Hello,

We are an injection moulder of small technical parts, and we want a toy of our own. It is a motorised construction kit from which a child of eight or over builds a two-legged walking robot. Please plan on 50,000 kits a year.

The child must build it and take it apart by hand, without tools. The pieces must be usable again in other models that we shall add later. The drive should be in view, so that the child can follow how the motor's turning reaches the legs, but no grease may get onto hands or carpets. One control gives forward, stop and reverse.

The built robot has to fit our shop display, walking: 210 mm long, 125 mm wide and 140 mm high at any point of its step. It may weigh 250 g with its cells. On a smooth table it should make at least 60 mm/s. It carries nothing. It runs on 3 V from household cells, is rated at 0.75 W, and should walk for six hours on one set. Children will hold the legs to see what happens, and that must do no harm. IEC 62115 for electric toys applies.

The kit should cost us no more than 9 euros to make, without cells and packing. We can pay for 28 new moulds at most. Whatever has to be assembled at the factory must be done by two people at one bench, so they have about four minutes for each kit.

We look forward to your proposal.

The designer's answer:

**What two legs can carry**

The robot may weigh 250 g, and I expect about 210 g. If it stood on one foot at a time, that foot would have to reach under the centre of gravity. The feet run outside everything else, with their inner faces about 45 mm from the middle. Two feet that reach that far inward would collide as they pass. So the legs walk at the front and two free wheels trail at the rear. The wheels carry most of the weight. I estimate that a sixth is left for the feet, or 0.21 × 9.81 / 6 = 0.34 N. This makes for easy driving but poor grip, and it governs the walking speed.

**One grid and few moulds**

Frames, beams and outer gears are 9.8 mm thick, which leaves 0.2 mm between layers, and their holes lie 10 mm apart. Gears of module 1 with 60 and 20 teeth then mesh at exactly four hole spacings.

The limit of 28 moulds decides much of the kit. One five-hole beam serves as rocker, rear upright and cross beam. The 60-tooth gear is also the rear wheel. One 62 mm shaft serves all four axes. That makes 24 moulds. Separate mouldings for those jobs would add six and break the limit.

**A leg that steps**

A leg could slide through a swivelling guide, but that needs a new piece and rubs. I hang it from a crank and a rocker. The throw is 10 mm, the rocker is 30 mm, and the knee sits 30 mm above the crank pin. The fixed pivots are 42.4 mm apart. Since 10 + 42.4 is less than 30 + 30, the crank turns right round. The knee angle stays between 65 and 122 degrees, so the linkage never locks. The foot's rounded end is centred 50 mm below the crank pin and makes about 46 mm a step.

One crankshaft drives both legs, with the crank pins on opposite sides. Two motors would have to be kept in step.

From the middle outward come frame, crank and rocker, leg, then foot. The width is 2 × (49.8 + 4.9) = 109.4 mm.

**Slow enough for light feet**

The front rocks through about 8 degrees at each step, which is 17 mm at 120 mm from the rear axle. A three-stage gearbox of 42:1 would turn the cranks at 162 rpm. The front would then need 0.0085 × 34² = 9.8 m/s², as much as gravity, and the robot would hop. I use four stages, 8:21, 8:25, 8:23 and 8:37, which make 109:1. At the walking current of 0.16 A the motor runs at about 6,800 rpm and the cranks at 62 rpm.

While it bears, a foot moves at most about 27 mm per radian of crank. Even if its load were lifted straight up, that takes 0.34 × 0.027 = 0.009 N m. At 0.25 A the gearmotor gives (0.25 − 0.09) × 0.0027 × 109 × 0.9⁴ = 0.031 N m. After two outer meshes 0.025 N m is left.

**A drive in view, with its grease shut in**

Cranks straight on the gearmotor would hide the drive. Instead a large gear outside the far frame turns a small one on a countershaft. A second small gear between the frames turns the large gear on the crankshaft. The ratio is 1:1, and the child can follow every turn.

The fine gears run in a closed case of smoked polycarbonate, which shows them and is meant to keep the grease in. The grease must be a silicone type that is safe for polycarbonate. The motor is a stock size 130 brushed type, chosen for cost. It lies lengthwise, so its pinion drives a crown gear. Acetal and PA6 alternate along the train, so no gear in the case runs on its own material. Three of the gears turn on 1.5 mm steel pins. The output gear turns in rings in both case walls, and a kit shaft is pushed through its hub.

**Joints for a child's hands**

- **Shafts** are acetal crosses, 7.4 mm across, in 7.6 mm bores. Each hub grips the tips of two arms by 0.09 mm and is driven by the flanks of all four. Its wall springs oval, so it slides on by hand.
- **Fixing pins and pegs** grip in the same way, with two ribs 7.7 mm across. I estimate 20 to 40 N to push one in, still to be tested.
- **Pivot pins** are slotted, with barbs that spring into the far mouth of each hole.

Frames, beams and outer gears are polypropylene, which is cheap and springs without cracking. The foot carries a band of TPE for grip.

**Cells and switching**

At the 0.25 A rating, six hours take 1.5 Ah. An alkaline AA cell gives about 2 Ah and an AAA about 1, so AAA loses. Two C cells would bring the robot to nearly 300 g. Two AA cells side by side need 2 × 14.5 + 2 × 1.2 = 31.4 mm, and only 30.2 mm is free between the frames. The box therefore hangs behind them on the cross beam, held by a snap peg with a ledge below. Its weight behind the axle is one reason why the feet are so lightly loaded.

A two-pole slide switch gives forward, off and reverse. A stalled motor takes 3 / 4.9 = 0.61 A, and the resettable fuse trips from 0.5 A. Weak cells that don't trip it put at most 0.5² × 3.5 = 0.9 W into the winding. The fuse isn't in the model yet and needs a place on the board. Two ribs stand between and above the terminals, so that no coin or straight pin bridges them ahead of the fuse.

**How the pieces are made**

At this volume all plastic pieces are injection moulded.

- **Beams, frames and outer gears** part at mid-thickness with 1 degree of draft. The bores stay true over the middle 5.6 mm, where they grip or run.
- **Shafts and pins** lie in the parting face. The pins have a flat on the collar for the gate's scar.
- **Fine gears on pins, and the output gear,** have the gate's scar in a well 0.4 mm deep.
- **Case and lid** part at the seam, and every boss points that way.
- **The foot band** is moulded over the finished foot.
- **Battery box, cover and cap** are ABS, with slides for their undercuts.
- **The three contacts** are stamped and formed from 0.15 mm stainless spring strip.
- **The switch board** is etched FR4.

Motor, switch, fuse, plug and socket, lead, steel pins and screws are bought.

**The lead**

A twin lead leaves the top of the box by a keyed plug, loops round the near top rail, is held there by a clip and enters the case through a grommet. It crosses no moving joint.

**Bench first, then the child**

In the gear case, pins, motor and gears all go in from one side, and the lid closes with four screws. The board is soldered and screwed into the box, and the contacts are clipped on and their tags soldered. Both units can be tested before packing.

The child plugs the gearmotor into the far frame, adds the two inner shafts and presses the near frame on. Outer gears, wheels, cranks and legs follow from outside, then the uprights, cross beam and box. The switch cap snaps on, and the lead is plugged in and clipped to the rail. The cells go in last, under a sliding cover that opens without a tool.

**Check against the brief**

- **Size while walking:** met. Length is about 190 mm and width 110 mm. Height is 117 mm standing and about 125 mm when a leg's top is highest.
- **Mass:** met by estimate, 210 g with cells.
- **Speed:** to be tested. Without slip it is 46 × 2 × 62 / 60 = 95 mm/s, and I expect about 80. Near full speed a foot may begin to skip. The test must include half-used cells, which drive it more slowly.
- **3 V, 0.75 W:** met, 3 × 0.25 A. An overload between 0.25 and 0.5 A can draw more without tripping the fuse.
- **Six hours:** met by calculation, 1.5 Ah of about 2.
- **Held legs:** to be tested. The fuse opens on a full stall only while the cells give over 0.5 × 4.9 = 2.45 V. The motor's warming with weaker cells is still open, and if it gets too hot, the fuse must trip lower. A stalled crank pin pushes with (0.61 − 0.09) × 0.0027 × 109 × 0.9⁶ / 0.01 = 8 N, so the gaps that can pinch a finger have to be checked as well.
- **No tools, reusable pieces:** met in layout. Hand forces are to be tested, both new and after weeks left built, because polypropylene creeps. The switch cap is meant to stay on the box once it is fitted.
- **Drive in view, one control:** met.
- **Grease shut in:** to be tested. The output hub turns in the case with 0.2 mm of play and no seal. If grease creeps out there, the hub needs one.
- **IEC 62115:** to be tested.
- **Moulds:** met, 24.
- **Bench time:** to be tested against the four minutes. If it runs over, the board must come ready soldered.
- **9 euros:** not costed. Shared mouldings, the stock motor and the absence of sensors serve it. Mouldings, bought parts and bench work must be priced before release.

One more weak spot remains. The far leg's top passes the motor gear's teeth with 1.0 mm to spare, and a hard push from the side can use that up. The leg should lose its top hole, which would take it just outside the teeth.

design.py (build123d, millimetres) builds the pieces and their assembly, and ends with product, the parts list, where each made piece names the folder of its shop programs. Its other words: bodies: what moves as one, the first standing still; joins: how the copies of a body hold; joints: a tree, each at 0 in the pose drawn; holds_by: the pair that keeps a setting, or hand, or load; stops: copies that meet at the end of a range; loops: pins that close a linkage; couples: gears, screws, belts and cables; rolls: how it runs on the floor; cables: drawn only; order: each copy with the way it comes from, and how far; show: about six seconds of the product at work; along: threaded on before the wire is fixed; yearly: how many are made in a year; spec: the ratings, loads, sizes and flows of such a product; drives: what moves each axis. Part 1 of 2:

FILE: design.py
"""Two-legged walker of a motorised construction kit: one gearmotor, two crank-rocker legs, two trailing wheels."""
import functools
import math

from build123d import *


# ---------------------------------------------------------------- the kit's grid
PITCH = 10
THICK = 9.8  # every kit piece: 0.2 of play from layer to layer
WIDE = 9.9
DRAFT = 1
SLOPE = math.tan(math.radians(DRAFT))
LAND = 2.8  # what grips is left without draft over this length in each half of the mould
EDGE = 0.25
BORE = 7.6
MOUTH, MOUTH_DEEP, MOUTH_CONE = 8.4, 1.2, 0.4
RING = 10.1  # the wall round each hole
SIDE_WALL = 0.8
POCKET_R, POCKET_WEB, POCKET_DRAFT = 0.35, 1.2, 2
FRAME_LONG, FRAME_HIGH = 13, 5  # holes
FRAME_R, FRAME_END_R = 4, 2
LEG_HOLES, BEAM_HOLES, CRANK_HOLES = 11, 5, 3
FOOT_WIDE, FOOT_R = 11.4, 0.7
BAND_WIDE, BAND_PROUD = 6, 0.2
SPACER_BORE = 7.7

# shafts, pins and pegs
SHAFT_D, SHAFT_ARM = 7.4, 2
SHAFT_LONG = 62  # one moulding for all four shafts: it fills the whole keys of two hubs outside the frames
KEY_GRIP, KEY_PLAY = 0.09, 0.04  # a cross hole grips the tips of two opposite arms, so that its hub springs oval, and drives the flanks of all four
KEY_FREE = 7.8  # the other two arms of the cross hole run out into the hub's bore
KEY_FROM, KEY_TO = -THICK / 2, 1  # cranks and large gears show their cross on the face that goes on first, and a deep round mouth on the other
PEG_D, PEG_ARM, PEG_LONG = 7.7, 1.6, 7.5  # two opposite ribs spring the wall of a hole oval, and pull out by a child's hand
PEG_GUIDE = BORE  # across the other two ribs: the wall draws in on them as it goes oval
LEAD_IN = 0.4
COLLAR_D, COLLAR_LONG = 8.2, 2.2
PIVOT_D, PIVOT_LONG, PIVOT_SLOT = 7.35, 19.6, 4.2
PIVOT_COLLAR = 2.75  # between collar and barbs a beam has 0.1 of end play, so the layers keep their gap
BARB_LONG, BARB_LAND, BARB_FLATS = 1.35, 0.4, 5.6
CLIP_LONG, CLIP_PLATE, CLIP_GAP, CLIP_NECK_ARM = 20, 1.8, 3.2, 2.4
CLIP_LIP = (1.4, 4, 1.8)  # keeps the lead in

# outer gears
PRESSURE_ANGLE = 20
MODULE, BACKLASH = 1, 0.2
LARGE_TEETH, SMALL_TEETH = 60, 20
LARGE_RIM, SMALL_RIM = 53.6, 14.6  # inside diameters
GEAR_WEB, GEAR_BLEND, BOSS_BLEND = 1.4, 1.2, 0.5
RIM_FACE, TEETH_BACK = 0.9, 0.8  # the large teeth stand back from the rim's outer face: the far leg sweeps past them with all its play taken up
GEAR_BOSS = 10.1  # neighbouring bosses run into each other

# ---------------------------------------------------------------- gearmotor: X rearward from the output, Y up, Z across
CASE_FRONT, CASE_BACK, CASE_END = -16, 53.6, 62.1
CASE_HIGH, CASE_WALL, CASE_R, CASE_EDGE = 22.8, 1.2, 1.6, 0.8
FRAME_X = 2 * PITCH
CASE_SIDE = FRAME_X - THICK / 2
CASE_INSIDE = CASE_SIDE - CASE_WALL
SEAM = -3
SOCKET_D, SOCKET_DEEP, SOCKET_FLOOR = 9.7, 7.6, 1.1
SOCKET_BORE = 7.65  # easier than the kit's hole: PC crazes under a lasting strain
FRONT_SOCKET, REAR_SOCKETS = -PITCH, (2 * PITCH, 4 * PITCH)
SCREWS = [(x, side * 8.8) for x in (-9, 21.5) for side in (1, -1)]  # the rear bosses stand clear of the crown gear's rim
RECESS_D, RECESS_FLOOR, SCREW_BOSS = 4.9, 7.2, 4.8
CASE_PILOT, BOX_PILOT, PILOT_DEEP, SCREW_CLEAR = 1.8, 1.7, 6, 2.4  # 2.2 tapping screws in PC and ABS
HUB_D, HUB_TAPER, HUB_RING, HUB_RING_HIGH = 9.5, 0.18, 12, 2
PLAY = 0.2
FINE_MODULE, FINE_BACKLASH, FINE_SHIFT = 0.5, 0.1, 0.35
PINION_TEETH, CROWN_TEETH, SECOND_TEETH, THIRD_TEETH, OUTPUT_TEETH = 8, 21, 25, 23, 37  # 109 to 1: two steps a second, slow enough for the lightly loaded feet
PINION_ADDENDUM, WHEEL_ADDENDUM = 0.9, 1.1  # contact ratio of the spur stages 1.24, and 1.04 with all the play of the bores taken up
CROWN_IN, CROWN_OUT, CROWN_DISC, CROWN_HUB = 5.1, 6.05, 1.2, 3.4
CROWN_CLEAR = 0.1  # at tips and roots; contact ratio at mid-face 1.24, and 1.09 with the play of bore and motor seat taken up
GEAR_PIN_D, GEAR_PIN_LONG, GEAR_PIN_FROM = 1.5, 20, -6.5
GEAR_PIN_SEAT, PIN_BOSS, SLEEVE_D, SLEEVE_DRAFT = 1.55, 4, 3.7, 0.7
POST_D, POST_OFF = 2.4, 2.15  # a post beside its pin carries the third gear
GATE_WELL, GATE_DEEP, GATE_R = 1.6, 0.4, 4  # each gear's gate scar lies sunk in a well
STACK_FROM, STACK_TO, SECOND_TO = -5, 5.8, 4.4  # the hubs of the gears on pins
WHEEL_WIDE, WHEEL_GAP, SECOND_OFFSET, THIRD_OFFSET = 1.5, 0.6, -3.3, 3.8
OUTPUT_FROM, OUTPUT_TO, OUTPUT_RIM = -0.7, 5.6, 14.4
MOTOR_FACE, MOTOR_AXIS = 32.5, 3.7  # the shaft's end stays clear of the crown gear's hub
MOTOR_D, MOTOR_FLATS, MOTOR_BODY, MOTOR_CAP, MOTOR_TABS = 20.1, 15.1, 25, 5, 3  # size 130 motor
MOTOR_SHAFT, MOTOR_SHAFT_LONG, MOTOR_BOSS, MOTOR_BOSS_HIGH, MOTOR_TAB_AT = 2, 9, 6.1, 1.6, 7.4
REAR_BOSS, REAR_BOSS_HIGH = 10, 2.3  # size 130 motor
MOTOR_RING_WALL, MOTOR_END_PLAY = 1.1, 0.4  # the end cap's ring holds the rear boss, and takes a motor 0.3 over length
PINION_FROM, PINION_LONG, PINION_GRIP = 3.5, 5, 0.06  # on the knurl of the motor's shaft
CRADLE_RIBS, RIB, RIB_DRAFT = (36, 46), 1.5, 0.6
NECK_HIGH, NECK_CORNER, TONGUE_WIDE, TONGUE_LONG = 20, 2.4, 10, 4.4
LUG_AT, LUG_LONG, LUG_WIDE = 50.5, 1.8, 4
LEAD_D, LEAD_HOLE, LEAD_EXIT = 1.5, 4, -9.5
GROMMET_FLANGE, GROMMET_BEAD, GROMMET_LIP = 5.8, 4.8, 0.9

SECOND_CENTRES, THIRD_CENTRES, FINAL_CENTRES = (FINE_MODULE * (PINION_TEETH + teeth) / 2 for teeth in (SECOND_TEETH, THIRD_TEETH, OUTPUT_TEETH))
THIRD_AT = (math.sqrt(FINAL_CENTRES**2 - THIRD_OFFSET**2), THIRD_OFFSET)
SECOND_AT = (THIRD_AT[0] + math.sqrt(THIRD_CENTRES**2 - (THIRD_OFFSET - SECOND_OFFSET) ** 2), SECOND_OFFSET)
CROWN_AT = (SECOND_AT[0] + math.sqrt(SECOND_CENTRES**2 - SECOND_OFFSET**2), 0)
GEAR_PINS = {CROWN_AT: STACK_TO, SECOND_AT: SECOND_TO, THIRD_AT: STACK_TO}  # each pin's place, and where its gear ends
THIRD_FROM = STACK_FROM + WHEEL_WIDE + WHEEL_GAP
CROWN_FROM = STACK_FROM - PLAY  # the mesh is laid out with the crown gear on the lid's boss, where the tooth force holds it
LID_BOSSES = {CROWN_AT: CROWN_FROM, SECOND_AT: STACK_FROM, THIRD_AT: STACK_FROM - PLAY}  # their tops: the second gear's stands proud, so that its teeth pass over the other two
CROWN_ROOT = MOTOR_AXIS - FINE_MODULE * (PINION_TEETH / 2 + FINE_SHIFT + PINION_ADDENDUM) - CROWN_CLEAR
CROWN_TIP = MOTOR_AXIS - FINE_MODULE * (PINION_TEETH / 2 + FINE_SHIFT - 1.25) - CROWN_CLEAR
HUB_END = CASE_INSIDE - PLAY / 2
CROWN_GATE, OUTPUT_GATE = (CROWN_HUB + GEAR_PIN_D + PLAY) / 4, (HUB_D + BORE) / 4 + HUB_TAPER / 2  # radii, in the middle of the hubs' walls
GEAR_RATIO = CROWN_TEETH * SECOND_TEETH * THIRD_TEETH * OUTPUT_TEETH / PINION_TEETH**4

# ---------------------------------------------------------------- battery box: Y up from its lower peg, Z rearward from its face
BOX_WIDE, BOX_BOTTOM, BOX_TOP, BOX_DEEP = 33, -23, 49.5, 17.2
BOX_SEAM, CAP_FROM, BOX_WALL = 10.8, 34.3, 1.2
BOX_FRONT_R, BOX_REAR_R, BOX_END_R = 7, 4, 2
SPARE_PEG = 3 * PITCH  # the upper peg serves the kit's other models
STUD_LONG, STUD_BLADE, STUD_SLOT = 9.6, 2.4, 1  # the lower one grips the cross beam with a stiff blade, between two barbed fingers
FINGER_WIDE, FINGER_D, FINGER_BARB, FINGER_CATCH = 3.6, 7.5, 8.3, 8.6
LEDGE_WIDE, LEDGE_THICK, LEDGE_LONG = 16, 1.4, 6.5  # under the cross beam: with the peg it takes the box's turning and tipping
SPINE_THICK, SPINE_HIGH = 1.2, 4  # stiffens the floor behind the peg
SLIDE_PLAY = 0.15
GROOVE = (0.4, 0.2)
CELL_D, CELL_LONG, CELL_NUB, CELL_X, CELL_Z = 14.3, 50.3, 1.2, 7.4, 8.5  # IEC LR6 (AA)
SADDLES, SADDLE_HIGH = (-8, 20), 5.5
END_WALL, END_WALL_TOP, END_WALL_WIDE = 1.4, 15.3, 26  # the two walls that carry the contacts
END_WALL_FOOT = END_WALL_TOP * math.tan(math.radians(RIB_DRAFT))  # they thicken downward, and the contacts wedge on
CELL_ROOM = (-20, 31.9)  # the leaves press on cells from 49.2 to 50.5 long
CELL_MIDDLE = sum(CELL_ROOM) / 2
GUIDE_WIDE, GUIDE_PROUD, GUIDE_TOP = 1.2, 0.6, 13.1  # ribs beside the contacts
BARRIER_THICK, BARRIER_TO = 1.3, 34.9  # two ribs stand between and above the terminals, so that no coin or straight pin bridges them (IEC 62115)
PLUS_GUARD = 1.5  # the rib at the plus terminal reaches past the cell's nub, and keeps a reversed cell out
GRIP_RIBS, GRIP_STEP, GRIP_FROM, GRIP_RIB = 5, 2.6, 29, (12, 1.2, 0.4)
COVER_INSIDE, COVER_EDGE = BOX_DEEP - BOX_WALL, CAP_FROM - 0.05
COVER_TONGUE_X, COVER_TONGUE_Z, COVER_TONGUE_TO = 13.5, 13.7, CAP_FROM + 2.5
LATCH_WIDE, LATCH_THICK, LATCH_TAPER, LATCH_LONG, LATCH_BARB, LATCH_GAP = 3.6, 0.9, 0.2, 10, 0.8, 1.1
LATCH_HOLD, LATCH_LEAD, LATCH_LAND = 55, 30, 0.4  # the angles of the barb's two ramps, and the flat between them
LATCH_TOP = COVER_INSIDE - LATCH_GAP
LATCH_UNDER = LATCH_TOP - LATCH_THICK
BARB_FROM = CELL_ROOM[1] + END_WALL + 0.1  # it drops in behind the upper end wall
BARB_CREST = BARB_FROM + LATCH_BARB / math.tan(math.radians(LATCH_HOLD))
LATCH_ROOT, LATCH_TIP = BARB_CREST - LATCH_LONG, BARB_CREST + LATCH_LAND + LATCH_BARB / math.tan(math.radians(LATCH_LEAD))
TOE_WIDE, TOE_FROM, TOE_THICK = 5, 12, 1  # on the lower end wall: it enters a window in the cover's end
LEAD_Z, LEAD_NOTCH = 5.7, 7.2
STRIP, STRIP_R = 0.15, 0.6  # contacts
CONTACT_WIDE, LEAF_WIDE, LEAF_SLOT, CONTACT_LEG, CONTACT_BAR = 8.6, 5, 0.8, 4.2, 1.2
LINK_DOWN = 1.6
CLIP_PINCH, CLIP_FREE = 0.8, 4  # the back leg leans into the wall, and is bent further than it sits
LEAF_LONG, LEAF_FREE = 7, 8
TAG_WIDE, TAG_LONG = 2.4, 4.2  # the solder tag stands away from the wall and lies on the board's pad
CELL_GAP = (CELL_ROOM[1] - CELL_ROOM[0] - CELL_LONG) / 2
LEAF_ANGLE = math.degrees(math.asin((CELL_GAP - STRIP) / LEAF_LONG))
BOARD_LONG, BOARD_WIDE, BOARD_THICK, BOARD_R = 28, 12.8, 1.2, 1
BOARD_Y, BOARD_Z, BOARD_SCREW_X = 41.6, 8.6, 10
BOARD_NOTCH_X, BOARD_NOTCH_WIDE, BOARD_NOTCH_R = 13, 6.1, 0.5
HOOK_WIDE, HOOK_THICK, HOOK_BARB, HOOK_NOSE, HOOK_ROOT = 6, 1.1, 0.45, 1.5, 14.4  # the cap's hooks pass through those notches and snap under the board
HOOK_X, HOOK_CATCH = BOARD_NOTCH_X + 0.1, BOARD_Z - 0.05
TAG_DOWN = END_WALL_TOP - BOARD_Z - BOARD_THICK
SWITCH_LONG, SWITCH_WIDE, SWITCH_HIGH, SWITCH_TRAVEL = 14.6, 5.6, 5.5, 2.5
KNOB, KNOB_HIGH = 3.6, 5.7
SWITCH_PINS = [(x, y) for y in (3.3, -3.3) for x in (-4.5, -1.5, 1.5, 4.5)]
HEADER_WIDE, HEADER_DEEP, HEADER_HIGH, HEADER_MOUTH = 7.9, 6, 5.5, 5.7  # JST PH side-entry header under the board
PLUG_BACK, PLUG_NOSE, PLUG_KEY = (5.8, 2, 4.5), (4.9, 4.85, 3.6), 1.6  # JST PH plug: across, along, high; its back lies flush in the box's top
PLUG_PITCH, PLUG_PIN, PLUG_PIN_LONG, PLUG_GRIP = 2, 0.5, 3.2, 0.06

# ---------------------------------------------------------------- the build: (y, height above the bottom rail)
CRANK_ANGLE, WHEEL_ANGLE = -23, -13
TOP_RAIL = (FRAME_HIGH - 1) * PITCH
RAIL_END = (FRAME_LONG - 1) * PITCH + WIDE / 2
MOTOR_AT, COUNTER_AT, CRANK_AT = (7 * PITCH, TOP_RAIL), (7 * PITCH, 0), (3 * PITCH, 0)
ROCKER_AT, AXLE_AT, CLIP_AT = (0, 3 * PITCH), (12 * PITCH, 0), (6 * PITCH, TOP_RAIL)
THROW, COUPLER, ROCKER, SHIN = PITCH, 3 * PITCH, 3 * PITCH, 5 * PITCH
CRANK_X, LEG_X = FRAME_X + PITCH, FRAME_X + 2 * PITCH
FOOT_X = LEG_X + THICK
OUTPUT_SHAFT_X = 9  # its near end stays over 3 clear of the lead in the clip
COUNTERSHAFT_X = SHAFT_LONG / 2 - FRAME_X - THICK / 2  # flush with the near frame
UPRIGHT_Y = RAIL_END + THICK / 2
CROSS_Y, CROSS_Z = UPRIGHT_Y + THICK, PITCH


def step(point, length, angle):
    return (point[0] + length * math.cos(math.radians(angle)), point[1] + length * math.sin(math.radians(angle)))


def heading(a, b):
    return math.degrees(math.atan2(b[1] - a[1], b[0] - a[0]))


def linkage(crank_angle):
    """The crank pin, the knee, and the angles of rocker and leg."""
    pin = step(CRANK_AT, THROW, crank_angle)
    span = math.dist(ROCKER_AT, pin)
    rocker = heading(ROCKER_AT, pin) + math.degrees(math.acos((span**2 + ROCKER**2 - COUPLER**2) / (2 * span * ROCKER)))
    knee = step(ROCKER_AT, ROCKER, rocker)
    return {"pin": pin, "knee": knee, "rocker": rocker, "leg": heading(knee, pin)}


def meshed(angle, at, teeth, other_at, other_teeth):
    """The angle at which another gear meshes with this one."""
    way = heading(at, other_at)
    return way + 180 + 180 / other_teeth - (angle - way) * teeth / other_teeth


SIDES = (-1, 1)  # near, far
POSE = {-1: linkage(CRANK_ANGLE), 1: linkage(CRANK_ANGLE + 180)}
WHEEL_R, SOLE_R, SOLE_AT = MODULE * (LARGE_TEETH / 2 + 1), FOOT_WIDE / 2 + BAND_PROUD, step(POSE[-1]["pin"], SHIN, POSE[-1]["leg"])
LEAN = heading(SOLE_AT, AXLE_AT) - math.degrees(math.asin((WHEEL_R - SOLE_R) / math.dist(SOLE_AT, AXLE_AT)))  # it rests on its wheels and the near foot
COUNTER_ANGLE = meshed(CRANK_ANGLE, CRANK_AT, LARGE_TEETH, COUNTER_AT, SMALL_TEETH)
OUTPUT_ANGLE = meshed(COUNTER_ANGLE, COUNTER_AT, SMALL_TEETH, MOTOR_AT, LARGE_TEETH) % (360 / LARGE_TEETH)
THIRD_ANGLE = meshed(OUTPUT_ANGLE, (0, 0), OUTPUT_TEETH, THIRD_AT, PINION_TEETH)
SECOND_ANGLE = meshed(THIRD_ANGLE, THIRD_AT, THIRD_TEETH, SECOND_AT, PINION_TEETH)
CROWN_ANGLE = meshed(SECOND_ANGLE, SECOND_AT, SECOND_TEETH, CROWN_AT, PINION_TEETH)
PINION_ANGLE = 180 / PINION_TEETH - CROWN_ANGLE * CROWN_TEETH / PINION_TEETH

LOW = (Align.CENTER, Align.CENTER, Align.MIN)
HIGH = (Align.CENTER, Align.CENTER, Align.MAX)


# ================================================================ shared features
def tapered(outline, start, end, draft=DRAFT):
    """The outline carried from z = start to z = end, narrowing by the draft."""
    with BuildPart() as prism:
        extrude(outline, abs(end - start), dir=(0, 0, 1), taper=draft)
        if end < start:
            mirror(about=Plane.XY, mode=Mode.REPLACE)
    return prism.part.moved(Location((0, 0, start)))


def disc(diameter, at=(0, 0)):
    with BuildSketch() as outline:
        with Locations(at):
            Circle(diameter / 2)
    return outline.sketch


def oblong(x0, x1, y0, y1):
    with BuildSketch() as outline:
        with Locations(((x0 + x1) / 2, (y0 + y1) / 2)):
            Rectangle(abs(x1 - x0), abs(y1 - y0))
    return outline.sketch


def stadium(a, b, width):
    with BuildSketch() as outline:
        with Locations(((a[0] + b[0]) / 2, (a[1] + b[1]) / 2)):
            SlotCenterToCenter(math.dist(a, b), width, rotation=heading(a, b))
    return outline.sketch


def turned(*profile):
    """A body of revolution about Z from (radius, z) points."""
    with BuildPart() as body:
        with BuildSketch(Plane.XZ):
            with BuildLine():
                Polyline(*profile, close=True)
            make_face()
        revolve(axis=Axis.Z)
    return body.part


def cross(along_x, along_y, arm):
    """Four arms whose tips lie on one diameter along X and on another along Y."""
    with BuildSketch() as outline:
        for diameter, angle in ((along_x, 0), (along_y, 90)):
            with BuildSketch():
                Rectangle(diameter + 1, arm, rotation=angle)
                Circle(diameter / 2, mode=Mode.INTERSECT)
        fillet(outline.vertices(), arm / 4)
    return outline.sketch


@functools.cache
def peg(length=PEG_LONG, diameter=PEG_D, guide=PEG_GUIDE, arm=PEG_ARM):
    """A cross peg from z = 0 up, with a lead-in at its tip."""
    with BuildPart() as body:
        extrude(cross(guide, diameter, arm), length)
        add(turned((diameter / 2 - LEAD_IN, length), (diameter / 2 + LEAD_IN, length - 2 * LEAD_IN), (diameter / 2 + LEAD_IN, length)), mode=Mode.SUBTRACT)
    return body.part


def drafted_cross(arm, length, *rim):
    """A cross from z = 0 up whose arms thin by the draft and end at a turned rim of (radius, z) points."""
    with BuildSketch() as arms:
        Rectangle(PITCH, arm)
        Rectangle(arm, PITCH)
        fillet(arms.vertices().sort_by_distance((0, 0, 0))[:4], 0.4)
    with BuildPart() as body:
        add(tapered(arms.sketch, 0, length))
        add(turned((0, 0), *rim, (0, length)), mode=Mode.INTERSECT)
    return body.part


@functools.cache
def upright_peg():
    """The peg as it stands on a moulding's face, along the pull of the mould."""
    root = MOUTH_DEEP + MOUTH_CONE
    grip, guide = (drafted_cross(PEG_ARM + 0.1, PEG_LONG, (tip + 0.1, 0), (tip, root), (tip, root + LAND), (tip - 0.05, PEG_LONG - LEAD_IN), (tip - LEAD_IN, PEG_LONG))
                   for tip in (PEG_D / 2, PEG_GUIDE / 2))
    with BuildPart() as body:
        add(grip)
        Box(PITCH, 2 * PEG_ARM, PEG_LONG, align=LOW, mode=Mode.INTERSECT)  # the two ribs along X grip
        add(guide)
    return body.part


def hole_mouth(face, bore=BORE):
    """(radius, z) from the bore out to the face at that z."""
    way = math.copysign(1, face)
    return [(bore / 2 + 0.05, face - way * (MOUTH_DEEP + MOUTH_CONE)), (MOUTH / 2, face - way * MOUTH_DEEP), (MOUTH / 2 + 0.03, face), (0, face)]


@functools.cache
def kit_hole():
    """The kit's hole: a bore with a wider mouth at each face, for the collars and barbs of the pins."""
    return turned(*hole_mouth(-THICK / 2)[::-1], (BORE / 2, -LAND), (BORE / 2, LAND), *hole_mouth(THICK / 2))


@functools.cache
def cross_key(start, end):
    """The cross hole that fills a bore from start to end."""
    with BuildPart() as key:
        with BuildSketch(Plane.XY.offset(start)):
            Circle(MOUTH / 2 + 0.1)
            add(cross(SHAFT_D - KEY_GRIP, KEY_FREE, SHAFT_ARM + KEY_PLAY), mode=Mode.SUBTRACT)
        extrude(amount=end - start)
        for z, way in ((start, 1), (end, -1)):  # funnels lead the shaft in
            add(turned((0, z), (BORE / 2 - 0.05, z), (SHAFT_D / 2 - 0.2, z + way * EDGE), (0, z + way * LEAD_IN * 1.5)), mode=Mode.SUBTRACT)
    return key.part


def hub_mouth():
    """The plain, deep mouth over the key of a crank or large gear."""
    return turned((0, KEY_TO), (BORE / 2 + 0.2, KEY_TO), (MOUTH / 2 + 0.05, THICK / 2 - MOUTH_DEEP), (MOUTH / 2 + 0.08, THICK / 2), (0, THICK / 2))


@functools.cache
def beam_pocket():
    """The three-cornered pocket between two holes and the side wall."""
    with BuildSketch() as outline:
        Rectangle(PITCH - 2, WIDE / 2 - SIDE_WALL, align=(Align.CENTER, Align.MIN))
        with GridLocations(PITCH, 0, 2, 1):
            Circle(RING / 2, mode=Mode.SUBTRACT)
        fillet(outline.vertices(), POCKET_R)
    return tapered(outline.sketch, THICK / 2, POCKET_WEB / 2, POCKET_DRAFT)


def row(count):
    return [((k - (count - 1) / 2) * PITCH, 0) for k in range(count)]


def pierced(half, holes):
    """A beam from the upper half of its blank: pockets between neighbouring holes, both halves, then the holes."""
    pairs = [(a, b) for a in holes for b in holes if math.isclose(math.dist(a, b), PITCH)]
    with BuildPart() as beam:
        add(half)
        with Locations(*[Location(step(a, PITCH / 2, heading(a, b)), heading(a, b)) for a, b in pairs]):
            add(beam_pocket(), mode=Mode.SUBTRACT)
        mirror(about=Plane.XY)
        with Locations(*holes):
            add(kit_hole(), mode=Mode.SUBTRACT)
    return beam.part


def straight_beam(count):
    holes = row(count)
    with BuildPart() as half:
        extrude(stadium(holes[0], holes[-1], WIDE), THICK / 2, taper=DRAFT)
        fillet(half.edges().group_by(Axis.Z)[-1], EDGE)
    return pierced(half.part, holes)


def half_tooth(radius, teeth, module, shift, backlash):
    """Half the angle, in radians, that an involute tooth covers at a radius."""
    pressure = math.radians(PRESSURE_ANGLE)
    roll = math.acos(min(1, module * teeth / 2 * math.cos(pressure) / radius))
    thickness = module * (math.pi / 2 + 2 * shift * math.tan(pressure)) - backlash / 2
    return thickness / (module * teeth) + math.tan(pressure) - pressure - math.tan(roll) + roll


@functools.cache
def gear_outline(teeth, module, shift=0, addendum=1, backlash=BACKLASH):
    """Involute teeth, the first on +X."""
    root, tip = (module * (teeth / 2 + shift + high) for high in (-1.25, addendum))
    start = max(root, module * teeth / 2 * math.cos(math.radians(PRESSURE_ANGLE)))
    flank = (start, start + 0.45 * (tip - start), tip)

    def point(tooth, side, radius):
        return step((0, 0), radius, 360 * tooth / teeth + side * math.degrees(half_tooth(radius, teeth, module, shift, backlash)))

    edges = []
    for k in range(teeth):
        edges += [Edge.make_three_point_arc(*(point(k, side, r) for r in flank)) for side in (-1, 1)]
        edges.append(Edge.make_three_point_arc(point(k, -1, tip), point(k, 0, tip), point(k, 1, tip)))
        gap = (point(k, 1, start), point(k + 0.5, 0, root), point(k + 1, -1, start))
        if start - root > module / 2:  # radial flanks under the base circle
            edges += [Edge.make_line(point(k, side, root), point(k, side, start)) for side in (-1, 1)]
            gap = (point(k, 1, root), gap[1], point(k + 1, -1, root))
        edges.append(Edge.make_three_point_arc(*gap))
    face = Face(Wire(edges))
    return Sketch([face if face.normal_at().Z > 0 else -face])


def fine_pinion():
    return gear_outline(PINION_TEETH, FINE_MODULE, FINE_SHIFT, PINION_ADDENDUM, FINE_BACKLASH)


def fine_wheel(teeth):
    return gear_outline(teeth, FINE_MODULE, -FINE_SHIFT, WHEEL_ADDENDUM, FINE_BACKLASH)


# ================================================================ kit pieces
def make_side_frame():
    holes = [(k * PITCH, y) for y in (0, TOP_RAIL) for k in range(FRAME_LONG)] + [(0, k * PITCH) for k in range(1, FRAME_HIGH - 1)]
    with BuildSketch() as outline:
        add(oblong(-WIDE / 2, RAIL_END, -WIDE / 2, TOP_RAIL + WIDE / 2))
        fillet(outline.vertices().group_by(Axis.X)[0], FRAME_R)
        add(oblong(WIDE / 2, RAIL_END, WIDE / 2, TOP_RAIL - WIDE / 2), mode=Mode.SUBTRACT)
        fillet(outline.vertices().group_by(Axis.X)[-1], FRAME_END_R)
        fillet(outline.vertices().filter_by_position(Axis.X, WIDE / 2 - 0.1, WIDE / 2 + 0.1), 2 * EDGE)
    with BuildPart() as half:
        extrude(outline.sketch, THICK / 2, taper=DRAFT)
        fillet(half.edges().group_by(Axis.Z)[-1], EDGE)
    with BuildPart() as frame:
        add(pierced(half.part, holes))
        with Locations(*[Location((RAIL_END - 0.3, y, 0), (0, 90, 0)) for y in (0, TOP_RAIL)]):
            add(peg(PEG_LONG + 0.3))  # pegs for the rear upright
    return frame.part


def make_beam():
    return straight_beam(BEAM_HOLES)


def make_leg():
    return straight_beam(LEG_HOLES)


def make_crank():
    with BuildPart() as crank:
        add(straight_beam(CRANK_HOLES))
        add(cross_key(KEY_FROM, KEY_TO))
        add(hub_mouth(), mode=Mode.SUBTRACT)
    return crank.part


def foot_half():
    first, *_, last = row(BEAM_HOLES)
    with BuildPart() as half:
        extrude(stadium(first, last, WIDE), BAND_WIDE / 2)  # the groove for the band
        add(tapered(stadium(first, last, FOOT_WIDE), BAND_WIDE / 2, THICK / 2))
        fillet(half.edges().group_by(Axis.Z)[-1], FOOT_R)
    return half.part


def make_foot():
    return pierced(foot_half(), row(BEAM_HOLES))


def make_foot_band():
    first, *_, last = row(BEAM_HOLES)
    with BuildPart() as band:
        extrude(stadium(first, last, FOOT_WIDE + 2 * BAND_PROUD), BAND_WIDE / 2, taper=DRAFT)
        extrude(stadium(first, last, WIDE), BAND_WIDE / 2, mode=Mode.SUBTRACT)
        mirror(about=Plane.XY)
    return band.part


def kit_gear(teeth, rim, holes, blend):
    with BuildSketch() as bosses:
        with Locations(*holes):
            Circle(GEAR_BOSS / 2)
        if len(holes) > 1:
            fillet([v for v in bosses.vertices() if sum(math.dist((v.X, v.Y), h) < GEAR_BOSS / 2 + 0.01 for h in holes) > 1], 0.4)
    with BuildPart() as dish:
        add(tapered(disc(rim), THICK / 2, GEAR_WEB / 2))
        fillet(dish.edges().group_by(Axis.Z)[0], blend)
        add(tapered(bosses.sketch, 0, THICK / 2), mode=Mode.SUBTRACT)
        fillet([e for wire in dish.faces().sort_by(Axis.Z)[0].inner_wires() for e in wire.edges()], BOSS_BLEND)
    with BuildPart() as gear:
        extrude(gear_outline(teeth, MODULE), THICK / 2, taper=DRAFT)
        add(dish.part, mode=Mode.SUBTRACT)
        mirror(about=Plane.XY)
        with Locations(*holes):
            add(kit_hole(), mode=Mode.SUBTRACT)
    return gear.part


def make_large_gear():
    holes = [(0, 0)] + [step((0, 0), k * PITCH, 90 * arm) for arm in range(4) for k in (1, 2)]
    face, ends = LARGE_RIM / 2 + RIM_FACE, THICK / 2 - TEETH_BACK
    with BuildPart() as gear:
        add(kit_gear(LARGE_TEETH, LARGE_RIM, holes, GEAR_BLEND))
        add(turned((face, THICK / 2), (face + TEETH_BACK, ends), (LARGE_RIM, ends), (LARGE_RIM, THICK / 2)), mode=Mode.SUBTRACT)
        add(cross_key(KEY_FROM, KEY_TO))
        add(hub_mouth(), mode=Mode.SUBTRACT)
    return gear.part


def make_small_gear():
    with BuildPart() as gear:
        add(kit_gear(SMALL_TEETH, SMALL_RIM, [(0, 0)], BOSS_BLEND))
        add(cross_key(-LAND, LAND))
    return gear.part


def make_shaft():
    end = SHAFT_LONG / 2
    with BuildPart() as shaft:
        add(peg(end, SHAFT_D, SHAFT_D, SHAFT_ARM))
        add(turned((0, end), (SHAFT_D / 2, end - 0.1), (SHAFT_D / 2, end + 1), (0, end + 1)), mode=Mode.SUBTRACT)  # crowned end, for draft
        mirror(about=Plane.XY)
    return shaft.part


def make_crankshaft():
    return make_shaft()


def make_spacer():
    with BuildPart() as spacer:
        add(turned((SPACER_BORE / 2, 0), (WIDE / 2, 0), (WIDE / 2 - 0.06, THICK / 2), (SPACER_BORE / 2 + 0.35, THICK / 2), (SPACER_BORE / 2 + 0.05, THICK / 2 - 0.3)))
        mirror(about=Plane.XY)
    return spacer.part


def make_fixing_pin():
    with BuildPart() as pin:
        add(peg())
        add(turned((0, PEG_LONG), (PEG_D / 2, PEG_LONG - 0.1), (PEG_D / 2, PEG_LONG + 1), (0, PEG_LONG + 1)), mode=Mode.SUBTRACT)
        add(turned((0, 0), (COLLAR_D / 2, 0), (COLLAR_D / 2, COLLAR_LONG / 2 - 0.1), (0, COLLAR_LONG / 2)))
        add(block(COLLAR_D / 2 - GATE_DEEP, PITCH, -PITCH, PITCH, 0, COLLAR_LONG / 2), mode=Mode.SUBTRACT)  # a flat on the collar keeps the gate's scar off the hole's mouth
        mirror(about=Plane.XY)
    return pin.part


def make_pivot_pin():
    tip, shank, barb = PIVOT_LONG / 2, PIVOT_D / 2, COLLAR_D / 2
    catch = tip - BARB_LONG
    with BuildPart() as pin:
        add(turned((0, 0), (shank, 0), (shank, catch - 0.15), (barb, catch + 0.2), (barb, catch + 0.2 + BARB_LAND), (shank, tip - 0.1), (0, tip)))
        with BuildSketch(Plane.XY.offset(catch - 0.5)):  # the barbs stand only where the arms spring
            Circle(barb + 1)
            Circle(shank, mode=Mode.SUBTRACT)
            Rectangle(2 * barb + 2, BARB_FLATS, mode=Mode.SUBTRACT)
        extrude(amount=BARB_LONG + 1, mode=Mode.SUBTRACT)
        with BuildSketch(Plane.XY.offset(PIVOT_COLLAR / 2)):  # the slot, drafted from both sides
            Polygon(*[(x * (PIVOT_SLOT / 2 + 0.06 * abs(y)), y * barb) for x, y in ((1, -1), (1, 0), (1, 1), (-1, 1), (-1, 0), (-1, -1))], align=None)
        extrude(amount=tip, mode=Mode.SUBTRACT)
        add(turned((0, 0), (barb, 0), (barb, PIVOT_COLLAR / 2), (0, PIVOT_COLLAR / 2 + 0.1)))
        add(block(barb - GATE_DEEP, PITCH, -barb, barb, 0, PIVOT_COLLAR), mode=Mode.SUBTRACT)  # a flat on the collar keeps the gate's scar off the beams that turn on it
        mirror(about=Plane.XY)
    return pin.part


def make_lead_clip():
    reach = CLIP_LONG - WIDE
    with BuildPart() as clip:
        add(tapered(stadium((0, 0), (reach, 0), WIDE), -CLIP_GAP, -CLIP_GAP - CLIP_PLATE))
        fillet(clip.edges().group_by(Axis.Z)[0], 0.6)
        neck = CLIP_GAP + MOUTH_DEEP
        with Locations((0, 0, -CLIP_GAP)):
            add(drafted_cross(CLIP_NECK_ARM, neck, (MOUTH / 2 + 0.4, 0), (MOUTH / 2 + 0.3, CLIP_GAP), (COLLAR_D / 2, CLIP_GAP), (COLLAR_D / 2 - 0.05, neck)))
        add(upright_peg())
        add(tapered(oblong(reach + 2, reach + 2 + CLIP_LIP[0], -CLIP_LIP[1] / 2, CLIP_LIP[1] / 2), -CLIP_GAP, CLIP_LIP[2] - CLIP_GAP))
    return clip.part


# ================================================================ gearmotor
def case_outline(inset=0, back=CASE_BACK):
    with BuildSketch() as outline:
        add(oblong(CASE_FRONT + inset, back, inset - CASE_HIGH / 2, CASE_HIGH / 2 - inset))
        fillet(outline.vertices().group_by(Axis.X)[0], CASE_R - inset)
    return outline.sketch


def to_wall(at, width):
    """A boss or recess that runs out through the top or bottom wall."""
    return stadium(at, (at[0], math.copysign(CASE_HIGH, at[1])), width)


@functools.cache
def case_socket(side):
    """The kit's hole as a blind socket in the side of the case."""
    floor = side * (CASE_SIDE - SOCKET_DEEP)
    return turned((0, floor), (SOCKET_BORE / 2, floor), (SOCKET_BORE / 2, floor + side * LAND), *hole_mouth(side * CASE_SIDE, SOCKET_BORE))


def screw_recesses(side):
    return [tapered(to_wall(at, RECESS_D), side * CASE_SIDE, side * RECESS_FLOOR) for at in SCREWS]


def case_half(side, sockets):
    """What the gear case (side 1) and its lid (side -1) share."""
    floor = side * CASE_INSIDE
    socket_top = side * (CASE_SIDE - SOCKET_DEEP - SOCKET_FLOOR)
    with BuildPart() as room:
        add(tapered(case_outline(CASE_WALL, CASE_END), SEAM, floor))
        add(tapered(disc(HUB_RING), floor, floor - side * HUB_RING_HIGH), mode=Mode.SUBTRACT)
        for x in sockets:
            add(tapered(disc(SOCKET_D, (x, 0)), floor, socket_top), mode=Mode.SUBTRACT)
        add(tapered(oblong(CASE_FRONT, FRONT_SOCKET - 1, 0.3 - SOCKET_D / 2, SOCKET_D / 2 - 0.3), floor, socket_top), mode=Mode.SUBTRACT)
        for x, y in SCREWS:  # webs tie the screw bosses to the sockets beside them
            for socket in sockets:
                if abs(x - socket) < SOCKET_D / 2:
                    add(tapered(stadium((socket, 0), (x, y), RECESS_D + 0.6), floor, socket_top), mode=Mode.SUBTRACT)
        for at, end in GEAR_PINS.items():
            add(tapered(disc(PIN_BOSS, at), floor, end + PLAY if side > 0 else LID_BOSSES[at]), mode=Mode.SUBTRACT)
        if side < 0:
            add(tapered(stadium(SECOND_AT, (REAR_SOCKETS[0], 0), PIN_BOSS - 1), floor, socket_top), mode=Mode.SUBTRACT)
            add(tapered(disc(POST_D, step(THIRD_AT, POST_OFF, heading(SECOND_AT, THIRD_AT))), floor, THIRD_FROM - PLAY), mode=Mode.SUBTRACT)
        for at in SCREWS:
            add(tapered(to_wall(at, RECESS_D + 2.2), floor, side * (RECESS_FLOOR - CASE_WALL)), mode=Mode.SUBTRACT)
            add(tapered(to_wall(at, SCREW_BOSS), side * RECESS_FLOOR, SEAM), mode=Mode.SUBTRACT)
        for x in CRADLE_RIBS:  # they hold the motor by its flats
            for way in SIDES:
                add(tapered(oblong(x - RIB / 2, x + RIB / 2, way * MOTOR_FLATS / 2, way * CASE_HIGH), floor, SEAM, RIB_DRAFT), mode=Mode.SUBTRACT)
    with BuildPart() as half:
        add(tapered(case_outline(), SEAM, side * CASE_SIDE))
        rim = half.edges().group_by(Axis.Z)[-1 if side > 0 else 0]
        fillet(rim.sort_by(Axis.X)[:-1], CASE_EDGE)
        add(room.part, mode=Mode.SUBTRACT)
        add(screw_recesses(side), mode=Mode.SUBTRACT)
        with Locations(*[(x, 0) for x in sockets]):
            add(case_socket(side), mode=Mode.SUBTRACT)
        seat, mouth = (HUB_D + PLAY) / 2, floor - side * HUB_RING_HIGH  # the bearing of the output hub
        add(turned((0, mouth), (seat + 0.3, mouth), (seat, mouth + side * 0.3), (seat, floor), (BORE / 2 + 0.1, floor), (BORE / 2 + 0.1, side * CASE_SIDE), (0, side * CASE_SIDE)), mode=Mode.SUBTRACT)
        with Locations((LUG_AT, 0, SEAM)):  # notches for the end cap's lugs
            Box(LUG_LONG + PLAY, CASE_HIGH + 1, LUG_WIDE + PLAY, mode=Mode.SUBTRACT)
    return half.part


def pin_seat(diameter, mouth, floor, land=LAND):
    """A cored hole: a lead-in, a drafted length, and at the bottom a land that is true to size."""
    way, radius = math.copysign(1, floor - mouth), diameter / 2
    drafted = abs(floor - mouth) - 0.3 - land
    wide = radius + max(drafted, 0) * SLOPE
    return turned((0, mouth), (wide + 0.3, mouth), (wide, mouth + way * 0.3), *([(radius, floor - way * land)] if drafted > 0 else []), (radius, floor), (0, floor))


def make_gear_case():
    with BuildPart() as case:
        add(case_half(1, [FRONT_SOCKET]))
        with BuildPart() as bulkhead:  # seats the motor's face and centres its boss
            add(tapered(oblong(MOTOR_FACE - RIB, MOTOR_FACE, -CASE_HIGH / 2 + 0.8, CASE_HIGH / 2 - 0.8), CASE_INSIDE, SEAM, RIB_DRAFT))
            with BuildSketch(Plane.YZ.offset(MOTOR_FACE + 1)):
                with Locations((0, MOTOR_AXIS)):
                    Circle(MOTOR_BOSS / 2 + 0.05)
                Polygon((-MOTOR_BOSS / 2 - 0.8, SEAM), (MOTOR_BOSS / 2 + 0.8, SEAM), (MOTOR_BOSS / 2 + 0.05, MOTOR_AXIS), (-MOTOR_BOSS / 2 - 0.05, MOTOR_AXIS), align=None)
            extrude(amount=-4, mode=Mode.SUBTRACT)
        for at, end in GEAR_PINS.items():
            with Locations(at):
                add(pin_seat(GEAR_PIN_SEAT, end + PLAY, GEAR_PIN_FROM + GEAR_PIN_LONG + PLAY), mode=Mode.SUBTRACT)
        with Locations(*SCREWS):
            add(pin_seat(CASE_PILOT, SEAM, SEAM + PILOT_DEEP), mode=Mode.SUBTRACT)
            add(tapered(disc(CASE_PILOT), SEAM + PILOT_DEEP, RECESS_FLOOR - CASE_WALL), mode=Mode.SUBTRACT)  # cored on to the wall
        with Locations(*[(x, 0, CASE_SIDE) for x in REAR_SOCKETS]):
            add(upright_peg())
    return case.part


def make_gear_case_lid():
    with BuildPart() as lid:
        add(case_half(-1, [FRONT_SOCKET, *REAR_SOCKETS]))
        for at, top in LID_BOSSES.items():
            with Locations(at):
                add(pin_seat(GEAR_PIN_SEAT, top, GEAR_PIN_FROM - 0.05), mode=Mode.SUBTRACT)
        for at in SCREWS:
            add(tapered(disc(SCREW_CLEAR + 0.1, at), SEAM, -RECESS_FLOOR), mode=Mode.SUBTRACT)
    return lid.part


def make_end_cap():
    """Z runs forward from the inside of its end plate; X lies across the case."""
    deep = CASE_END - CASE_WALL - CASE_BACK - 0.05
    lug = CASE_END - CASE_WALL - LUG_AT
    with BuildSketch() as plate:
        RectangleRounded(2 * CASE_SIDE, CASE_HIGH, CASE_EDGE + 0.2)
    with BuildSketch() as neck:
        Rectangle(2 * CASE_SIDE - 0.2, NECK_HIGH + 0.2)
        chamfer(neck.vertices(), NECK_CORNER)
    with BuildSketch() as room:
        Rectangle(2 * CASE_INSIDE, NECK_HIGH - 2 * CASE_WALL)
        chamfer(room.vertices(), NECK_CORNER - 0.6)
    with BuildPart() as cap:
        add(tapered(neck.sketch, 0, deep + TONGUE_LONG))
        add(tapered(room.sketch, deep + TONGUE_LONG, 0), mode=Mode.SUBTRACT)
        with BuildPart(mode=Mode.SUBTRACT):  # two tongues run on into the case
            with Locations((0, 0, deep)):
                Box(3 * CASE_SIDE, CASE_HIGH, TONGUE_LONG, align=LOW)
            add(tapered(oblong(SEAM - TONGUE_WIDE / 2, SEAM + TONGUE_WIDE / 2, -CASE_HIGH, CASE_HIGH), deep, deep + TONGUE_LONG), mode=Mode.SUBTRACT)
        for way in SIDES:
            extrude(oblong(SEAM - LUG_WIDE / 2, SEAM + LUG_WIDE / 2, way * (NECK_HIGH / 2 - 0.5), way * CASE_HIGH / 2).moved(Location((0, 0, lug))), LUG_LONG / 2, both=True)
        add(tapered(plate.sketch, 0, -CASE_WALL))
        fillet(cap.edges().group_by(Axis.Z)[0], 0.5)
        ring = CASE_END - CASE_WALL - MOTOR_FACE - MOTOR_BODY - MOTOR_END_PLAY
        add(tapered(disc(REAR_BOSS + PLAY + 2 * MOTOR_RING_WALL, (MOTOR_AXIS, 0)), 0, ring))
        with Locations((MOTOR_AXIS, 0, 0)):
            add(pin_seat(REAR_BOSS + PLAY, ring, 0, land=0.5), mode=Mode.SUBTRACT)
        with Locations((LEAD_EXIT, 0, 0)):
            Cylinder(LEAD_HOLE / 2, CASE_WALL, align=HIGH, mode=Mode.SUBTRACT)
    return cap.part


def make_motor_pinion():
    with BuildPart() as pinion:
        extrude(fine_pinion(), PINION_LONG)
        add(pin_seat(MOTOR_SHAFT - PINION_GRIP, 0, PINION_LONG, land=PINION_LONG), mode=Mode.SUBTRACT)
    return pinion.part


def running_bore(start, end=STACK_TO):
    bore = (GEAR_PIN_D + PLAY) / 2
    return turned((0, start), (bore, start), (bore, end - 0.3), (bore + 0.15, end), (0, end))


def gate_well(radius, face):
    """The well round the gate, in the gear's end face at that z."""
    return tapered(disc(GATE_WELL, (radius, 0)), face, face - math.copysign(GATE_DEEP, face), 15)


def crown_section(radius):
    """A crown tooth where it is that far from its axis: the rack that the motor pinion rolls on there."""
    rolling = radius * PINION_TEETH / CROWN_TEETH
    slope = math.tan(math.acos(FINE_MODULE * PINION_TEETH / 2 * math.cos(math.radians(PRESSURE_ANGLE)) / rolling))
    half = rolling * (math.pi / PINION_TEETH - half_tooth(rolling, PINION_TEETH, FINE_MODULE, FINE_SHIFT, FINE_BACKLASH)) - FINE_BACKLASH / 2
    root, tip = (half + slope * (MOTOR_AXIS - rolling - z) for z in (CROWN_ROOT, CROWN_TIP))
    with BuildSketch(Plane.YZ.offset(radius)) as section:
        Polygon((-root, CROWN_ROOT), (root, CROWN_ROOT), (tip, CROWN_TIP), (-tip, CROWN_TIP), align=None)
    return section.sketch


def make_crown_gear():
    with BuildPart() as tooth:
        loft([crown_section(CROWN_IN), crown_section(CROWN_OUT - 0.1)], ruled=True)
    with BuildPart() as gear:
        with Locations((0, 0, CROWN_ROOT)):
            Cylinder(CROWN_OUT, CROWN_DISC, align=HIGH)
        with PolarLocations(0, CROWN_TEETH):
            add(tooth.part)
        extrude(fine_pinion().moved(Location((0, 0, CROWN_FROM))), CROWN_ROOT - CROWN_DISC - CROWN_FROM)
        add(tapered(disc(CROWN_HUB), CROWN_ROOT, STACK_TO, SLEEVE_DRAFT))
        add(running_bore(CROWN_FROM), mode=Mode.SUBTRACT)
        add(gate_well(CROWN_GATE, STACK_TO), mode=Mode.SUBTRACT)  # at the end that takes no thrust
    return gear.part


def make_second_gear():
    pinion_to = THIRD_FROM + WHEEL_WIDE + WHEEL_GAP
    with BuildPart() as sleeve:  # the pinion's teeth run on as low ribs, clear of the crown gear
        add(tapered(disc(SLEEVE_D), pinion_to, SECOND_TO, SLEEVE_DRAFT))
        add(tapered(fine_pinion(), pinion_to, SECOND_TO, 0), mode=Mode.INTERSECT)
    with BuildPart() as gear:
        extrude(fine_wheel(SECOND_TEETH).moved(Location((0, 0, STACK_FROM))), WHEEL_WIDE)
        extrude(fine_pinion().moved(Location((0, 0, STACK_FROM + WHEEL_WIDE))), pinion_to - STACK_FROM - WHEEL_WIDE)
        add(sleeve.part)
        add(running_bore(STACK_FROM, SECOND_TO), mode=Mode.SUBTRACT)
        add(gate_well(GATE_R, STACK_FROM), mode=Mode.SUBTRACT)
    return gear.part


def make_third_gear():
    with BuildPart() as gear:
        extrude(fine_wheel(THIRD_TEETH).moved(Location((0, 0, THIRD_FROM))), WHEEL_WIDE)
        extrude(fine_pinion().moved(Location((0, 0, THIRD_FROM + WHEEL_WIDE))), STACK_TO - THIRD_FROM - WHEEL_WIDE)
        add(running_bore(THIRD_FROM), mode=Mode.SUBTRACT)
        add(gate_well(GATE_R, THIRD_FROM), mode=Mode.SUBTRACT)
    return gear.part


def make_output_gear():
    middle = (OUTPUT_FROM + OUTPUT_TO) / 2
    with BuildPart() as gear:
        extrude(fine_wheel(OUTPUT_TEETH).moved(Location((0, 0, OUTPUT_FROM))), OUTPUT_TO - OUTPUT_FROM)
        for way, face in ((-1, OUTPUT_FROM), (1, OUTPUT_TO)):
            add(tapered(disc(OUTPUT_RIM), face, middle + way * GEAR_WEB / 2), mode=Mode.SUBTRACT)
        for way in SIDES:
            add(turned((0, middle), (HUB_D / 2 + HUB_TAPER, middle), (HUB_D / 2, way * HUB_END), (0, way * HUB_END)))
            add(turned((0, middle), (BORE / 2 - 0.05, middle), (BORE / 2 - 0.05 + HUB_TAPER, way * HUB_END), (0, way * HUB_END)), mode=Mode.SUBTRACT)
        add(cross_key(middle - LAND, middle + LAND))
        add(gate_well(OUTPUT_GATE, HUB_END), mode=Mode.SUBTRACT)
    return gear.part

# ================================================================ battery box
@functools.cache
def box_shell(face, radius, inset=0):
    """The box from its seam to its front or rear face; with an inset, the room inside."""
    way = math.copysign(1, face - BOX_SEAM)
    with BuildPart() as body:
        add(tapered(oblong(inset - BOX_WIDE / 2, BOX_WIDE / 2 - inset, BOX_BOTTOM + inset, BOX_TOP - inset), BOX_SEAM, face - way * inset))
        fillet(body.edges().group_by(Axis.Z)[-1 if way > 0 else 0].filter_by(Axis.Y), radius - inset)
        ends = [f for f in body.faces() if abs(f.normal_at().Y) > 0.99]
        fillet([e for f in ends for e in f.edges() if abs(e.center().Z - BOX_SEAM) > 0.1], BOX_END_R - inset)
    return body.part


def block(x0, x1, y0, y1, z0, z1):
    return Solid.make_box(abs(x1 - x0), abs(y1 - y0), abs(z1 - z0), Plane((min(x0, x1), min(y0, y1), min(z0, z1))))


def toe(y0, y1, play=0):
    """The box's toe; with play, its window in the cover."""
    return block(-TOE_WIDE / 2 - play, TOE_WIDE / 2 + play, y0, y1, TOE_FROM - play, TOE_FROM + TOE_THICK + play)


def plug_notch():
    return tapered(oblong(-LEAD_NOTCH / 2, LEAD_NOTCH / 2, BOX_TOP - BOX_WALL - 1, BOX_TOP + 1), BOX_SEAM, LEAD_Z - PLUG_BACK[2] / 2 - PLAY)


def snap_peg():
    """From z = 0 up: the blade is tight over the whole bore of a hole, and the fingers' barbs spring into its far mouth."""
    tip, stem, barb, grip = PEG_D / 2, FINGER_D / 2, FINGER_BARB / 2, THICK / 2 - LAND
    with BuildPart() as fingers:
        for side in SIDES:
            add(tapered(oblong(side * (STUD_BLADE / 2 + STUD_SLOT), side * PITCH, -FINGER_WIDE / 2, FINGER_WIDE / 2), 0, STUD_LONG, RIB_DRAFT))
        add(turned((0, 0), (stem, 0), (stem, FINGER_CATCH - 0.05), (barb, FINGER_CATCH), (barb, FINGER_CATCH + EDGE), (stem - 0.05, STUD_LONG), (0, STUD_LONG)), mode=Mode.INTERSECT)
    with BuildPart() as stud:
        add(tapered(oblong(-STUD_BLADE / 2, STUD_BLADE / 2, -PITCH, PITCH), 0, STUD_LONG, RIB_DRAFT))
        add(turned((0, 0), (tip + 0.1, 0), (tip, grip), (tip, grip + LAND), (tip - 0.04, STUD_LONG - LEAD_IN), (tip - LEAD_IN, STUD_LONG), (0, STUD_LONG)), mode=Mode.INTERSECT)
        add(fingers.part)
    return stud.part


def contact_wall(y0):
    """The part above the seam of a wall across the box from y0 up; it is narrow enough to pass inside the cover."""
    with BuildPart() as wall:
        add(tapered(oblong(-END_WALL_WIDE / 2, END_WALL_WIDE / 2, y0 - END_WALL_FOOT, y0 + END_WALL + END_WALL_FOOT), 0, END_WALL_TOP, RIB_DRAFT))
        chamfer(wall.edges().group_by(Axis.Z)[-1], 0.4)
        add(block(-BOX_WIDE, BOX_WIDE, BOX_BOTTOM, BOX_TOP, 0, BOX_SEAM), mode=Mode.SUBTRACT)
    return wall.part


def contact_guides():
    """Ribs on the end walls, at the outer edges of the contacts."""
    places = [(side * (CELL_X + (CONTACT_WIDE + GUIDE_WIDE) / 2), y) for side in SIDES for y in CELL_ROOM]
    with BuildPart() as guides:
        for x, y in places:
            way = math.copysign(1, CELL_MIDDLE - y)
            add(tapered(oblong(x - GUIDE_WIDE / 2, x + GUIDE_WIDE / 2, y - way * END_WALL / 2, y + way * GUIDE_PROUD), 0, GUIDE_TOP, RIB_DRAFT))
    return guides.part


def barriers():
    """The ribs at the inner edges of the terminal contacts; the cover's latch passes between them."""
    outer = CELL_X - CONTACT_WIDE / 2
    return [tapered(oblong(side * (outer - BARRIER_THICK), side * outer, CELL_ROOM[1] - proud, BARRIER_TO), 0, COVER_INSIDE - SLIDE_PLAY, RIB_DRAFT) for side, proud in zip(SIDES, (GUIDE_PROUD, PLUS_GUARD))]


def make_battery_box():
    with BuildPart() as saddles:
        for y in SADDLES:
            add(tapered(oblong(-BOX_WIDE, BOX_WIDE, y - 0.5, y + 0.5), 0, SADDLE_HIGH))
        with Locations(*[Location((side * CELL_X, 0, CELL_Z), (90, 0, 0)) for side in SIDES]):
            Cylinder(CELL_D / 2 + 0.1, 2 * BOX_TOP, mode=Mode.SUBTRACT)
        add(tapered(oblong(-SPINE_THICK / 2, SPINE_THICK / 2, *SADDLES), 0, SPINE_HIGH))
    with BuildPart() as room:
        add(box_shell(0, BOX_FRONT_R, BOX_WALL))
        add(tapered(oblong(-BOX_WIDE, BOX_WIDE, BOX_BOTTOM - 1, CELL_ROOM[0] + END_WALL_FOOT), 0, BOX_SEAM, RIB_DRAFT), mode=Mode.SUBTRACT)
        add(tapered(oblong(-BOX_WIDE, BOX_WIDE, CELL_ROOM[1] - END_WALL_FOOT, CELL_ROOM[1] + END_WALL + END_WALL_FOOT), 0, BOX_SEAM, RIB_DRAFT), mode=Mode.SUBTRACT)
        add([saddles.part, contact_guides()], mode=Mode.SUBTRACT)
        for side in SIDES:  # bosses for the board
            add(tapered(disc(SCREW_BOSS, (side * BOARD_SCREW_X, BOARD_Y)), 0, BOARD_Z), mode=Mode.SUBTRACT)
            add(tapered(oblong(side * BOARD_SCREW_X, side * BOX_WIDE, BOARD_Y - 1.5, BOARD_Y + 1.5), 0, HOOK_CATCH - HOOK_NOSE - 0.5), mode=Mode.SUBTRACT)
    with BuildPart() as box:
        add(box_shell(0, BOX_FRONT_R))
        with BuildPart(mode=Mode.SUBTRACT):  # the cap's seam runs on round the front
            add(block(-BOX_WIDE, BOX_WIDE, CAP_FROM - GROOVE[0] / 2, CAP_FROM + GROOVE[0] / 2, -1, BOX_SEAM))
            add(box_shell(0, BOX_FRONT_R, GROOVE[1]), mode=Mode.SUBTRACT)
        add(room.part, mode=Mode.SUBTRACT)
        for y in (CELL_ROOM[0] - END_WALL, CELL_ROOM[1]):
            add(contact_wall(y))
        add(contact_guides() & block(-BOX_WIDE, BOX_WIDE, BOX_BOTTOM, BOX_TOP, BOX_SEAM, BOX_DEEP))
        add(toe(BOX_BOTTOM + SLIDE_PLAY, CELL_ROOM[0] - END_WALL / 2))
        for end, floor in ((BOX_BOTTOM, GUIDE_TOP), (BOX_TOP, LATCH_UNDER - 0.1)):  # the cover's barb passes the lower wall and rides over the upper one
            add(block(-LATCH_WIDE / 2 - LEAD_IN, LATCH_WIDE / 2 + LEAD_IN, CELL_MIDDLE, end, floor, END_WALL_TOP), mode=Mode.SUBTRACT)
        add(barriers())
        add(plug_notch(), mode=Mode.SUBTRACT)
        with Locations(*[(side * BOARD_SCREW_X, BOARD_Y) for side in SIDES]):
            add(pin_seat(BOX_PILOT, BOARD_Z, BOX_WALL + 0.1), mode=Mode.SUBTRACT)
        add(snap_peg(), rotation=(180, 0, 0))
        with Locations(Location((0, SPARE_PEG, 0), (180, 0, 0))):
            add(upright_peg())
        add(tapered(oblong(-LEDGE_WIDE / 2, LEDGE_WIDE / 2, -WIDE / 2 - LEDGE_THICK, -WIDE / 2), 0, -LEDGE_LONG, RIB_DRAFT))
    return box.part


def rear_slice(y0, y1):
    return tapered(oblong(-BOX_WIDE, BOX_WIDE, y0, y1), BOX_SEAM, BOX_DEEP + 1)


def rear_shell(y0, y1):
    with BuildPart() as shell:
        add(box_shell(BOX_DEEP, BOX_REAR_R))
        add(box_shell(BOX_DEEP, BOX_REAR_R, BOX_WALL), mode=Mode.SUBTRACT)
        add(rear_slice(y0, y1), mode=Mode.INTERSECT)
    return shell.part


def make_battery_cover():
    crest = LATCH_UNDER - LATCH_BARB
    with BuildPart() as cover:
        add(rear_shell(BOX_BOTTOM - 1, COVER_EDGE))
        with BuildSketch(Plane.XY.offset(BOX_DEEP)):
            with Locations(*[(0, GRIP_FROM - k * GRIP_STEP) for k in range(GRIP_RIBS)]):
                SlotOverall(*GRIP_RIB[:2])
        extrude(amount=GRIP_RIB[2], taper=20)
        with BuildSketch(Plane.YZ):  # the latch: a long arm between the cells
            Polygon((LATCH_ROOT - BOX_WALL, COVER_INSIDE), (LATCH_ROOT - BOX_WALL + 0.1, LATCH_UNDER), (BARB_FROM, LATCH_UNDER), (BARB_CREST, crest), (BARB_CREST + LATCH_LAND, crest),
                    (LATCH_TIP, LATCH_UNDER), (LATCH_TIP, LATCH_TOP), (LATCH_ROOT, LATCH_TOP + LATCH_TAPER), (LATCH_ROOT, COVER_INSIDE), align=None)
        extrude(amount=LATCH_WIDE / 2, both=True)
        for side in SIDES:  # tongues in the corners slide under the cap and hold this end down
            corner = tapered(oblong(side * COVER_TONGUE_X, side * BOX_WIDE, CAP_FROM - 2.5, COVER_TONGUE_TO), BOX_DEEP, COVER_TONGUE_Z)
            add(corner & box_shell(BOX_DEEP, BOX_REAR_R, BOX_WALL / 2) & rear_slice(BOX_BOTTOM, COVER_EDGE))
            add(corner & box_shell(BOX_DEEP, BOX_REAR_R, BOX_WALL + SLIDE_PLAY))
        add(toe(BOX_BOTTOM, CELL_ROOM[0], SLIDE_PLAY), mode=Mode.SUBTRACT)  # the box's toe holds the lower end down
    return cover.part


def cap_hook():
    back, crest, nose = HOOK_X + HOOK_THICK, BOARD_NOTCH_X - HOOK_BARB, HOOK_CATCH - HOOK_NOSE
    with BuildPart() as hook:
        with BuildSketch(Plane.XZ):
            Polygon((HOOK_X, BOX_DEEP), (HOOK_X, HOOK_CATCH), (crest, HOOK_CATCH), (crest, HOOK_CATCH - EDGE), (HOOK_X + 0.15, nose), (back - 0.05, nose),
                    (back + 0.05, HOOK_ROOT), (BOX_WIDE / 2, HOOK_ROOT), (BOX_WIDE / 2, BOX_DEEP), align=None)
        extrude(amount=HOOK_WIDE, both=True)
        add(tapered(oblong(0, BOX_WIDE, -HOOK_WIDE / 2, HOOK_WIDE / 2), BOX_DEEP, nose, RIB_DRAFT), mode=Mode.INTERSECT)
        add(box_shell(BOX_DEEP, BOX_REAR_R, BOX_WALL / 2) + box_shell(0, BOX_FRONT_R, BOX_WALL / 2), mode=Mode.INTERSECT)  # its root ends in the cap's wall
    return hook.part
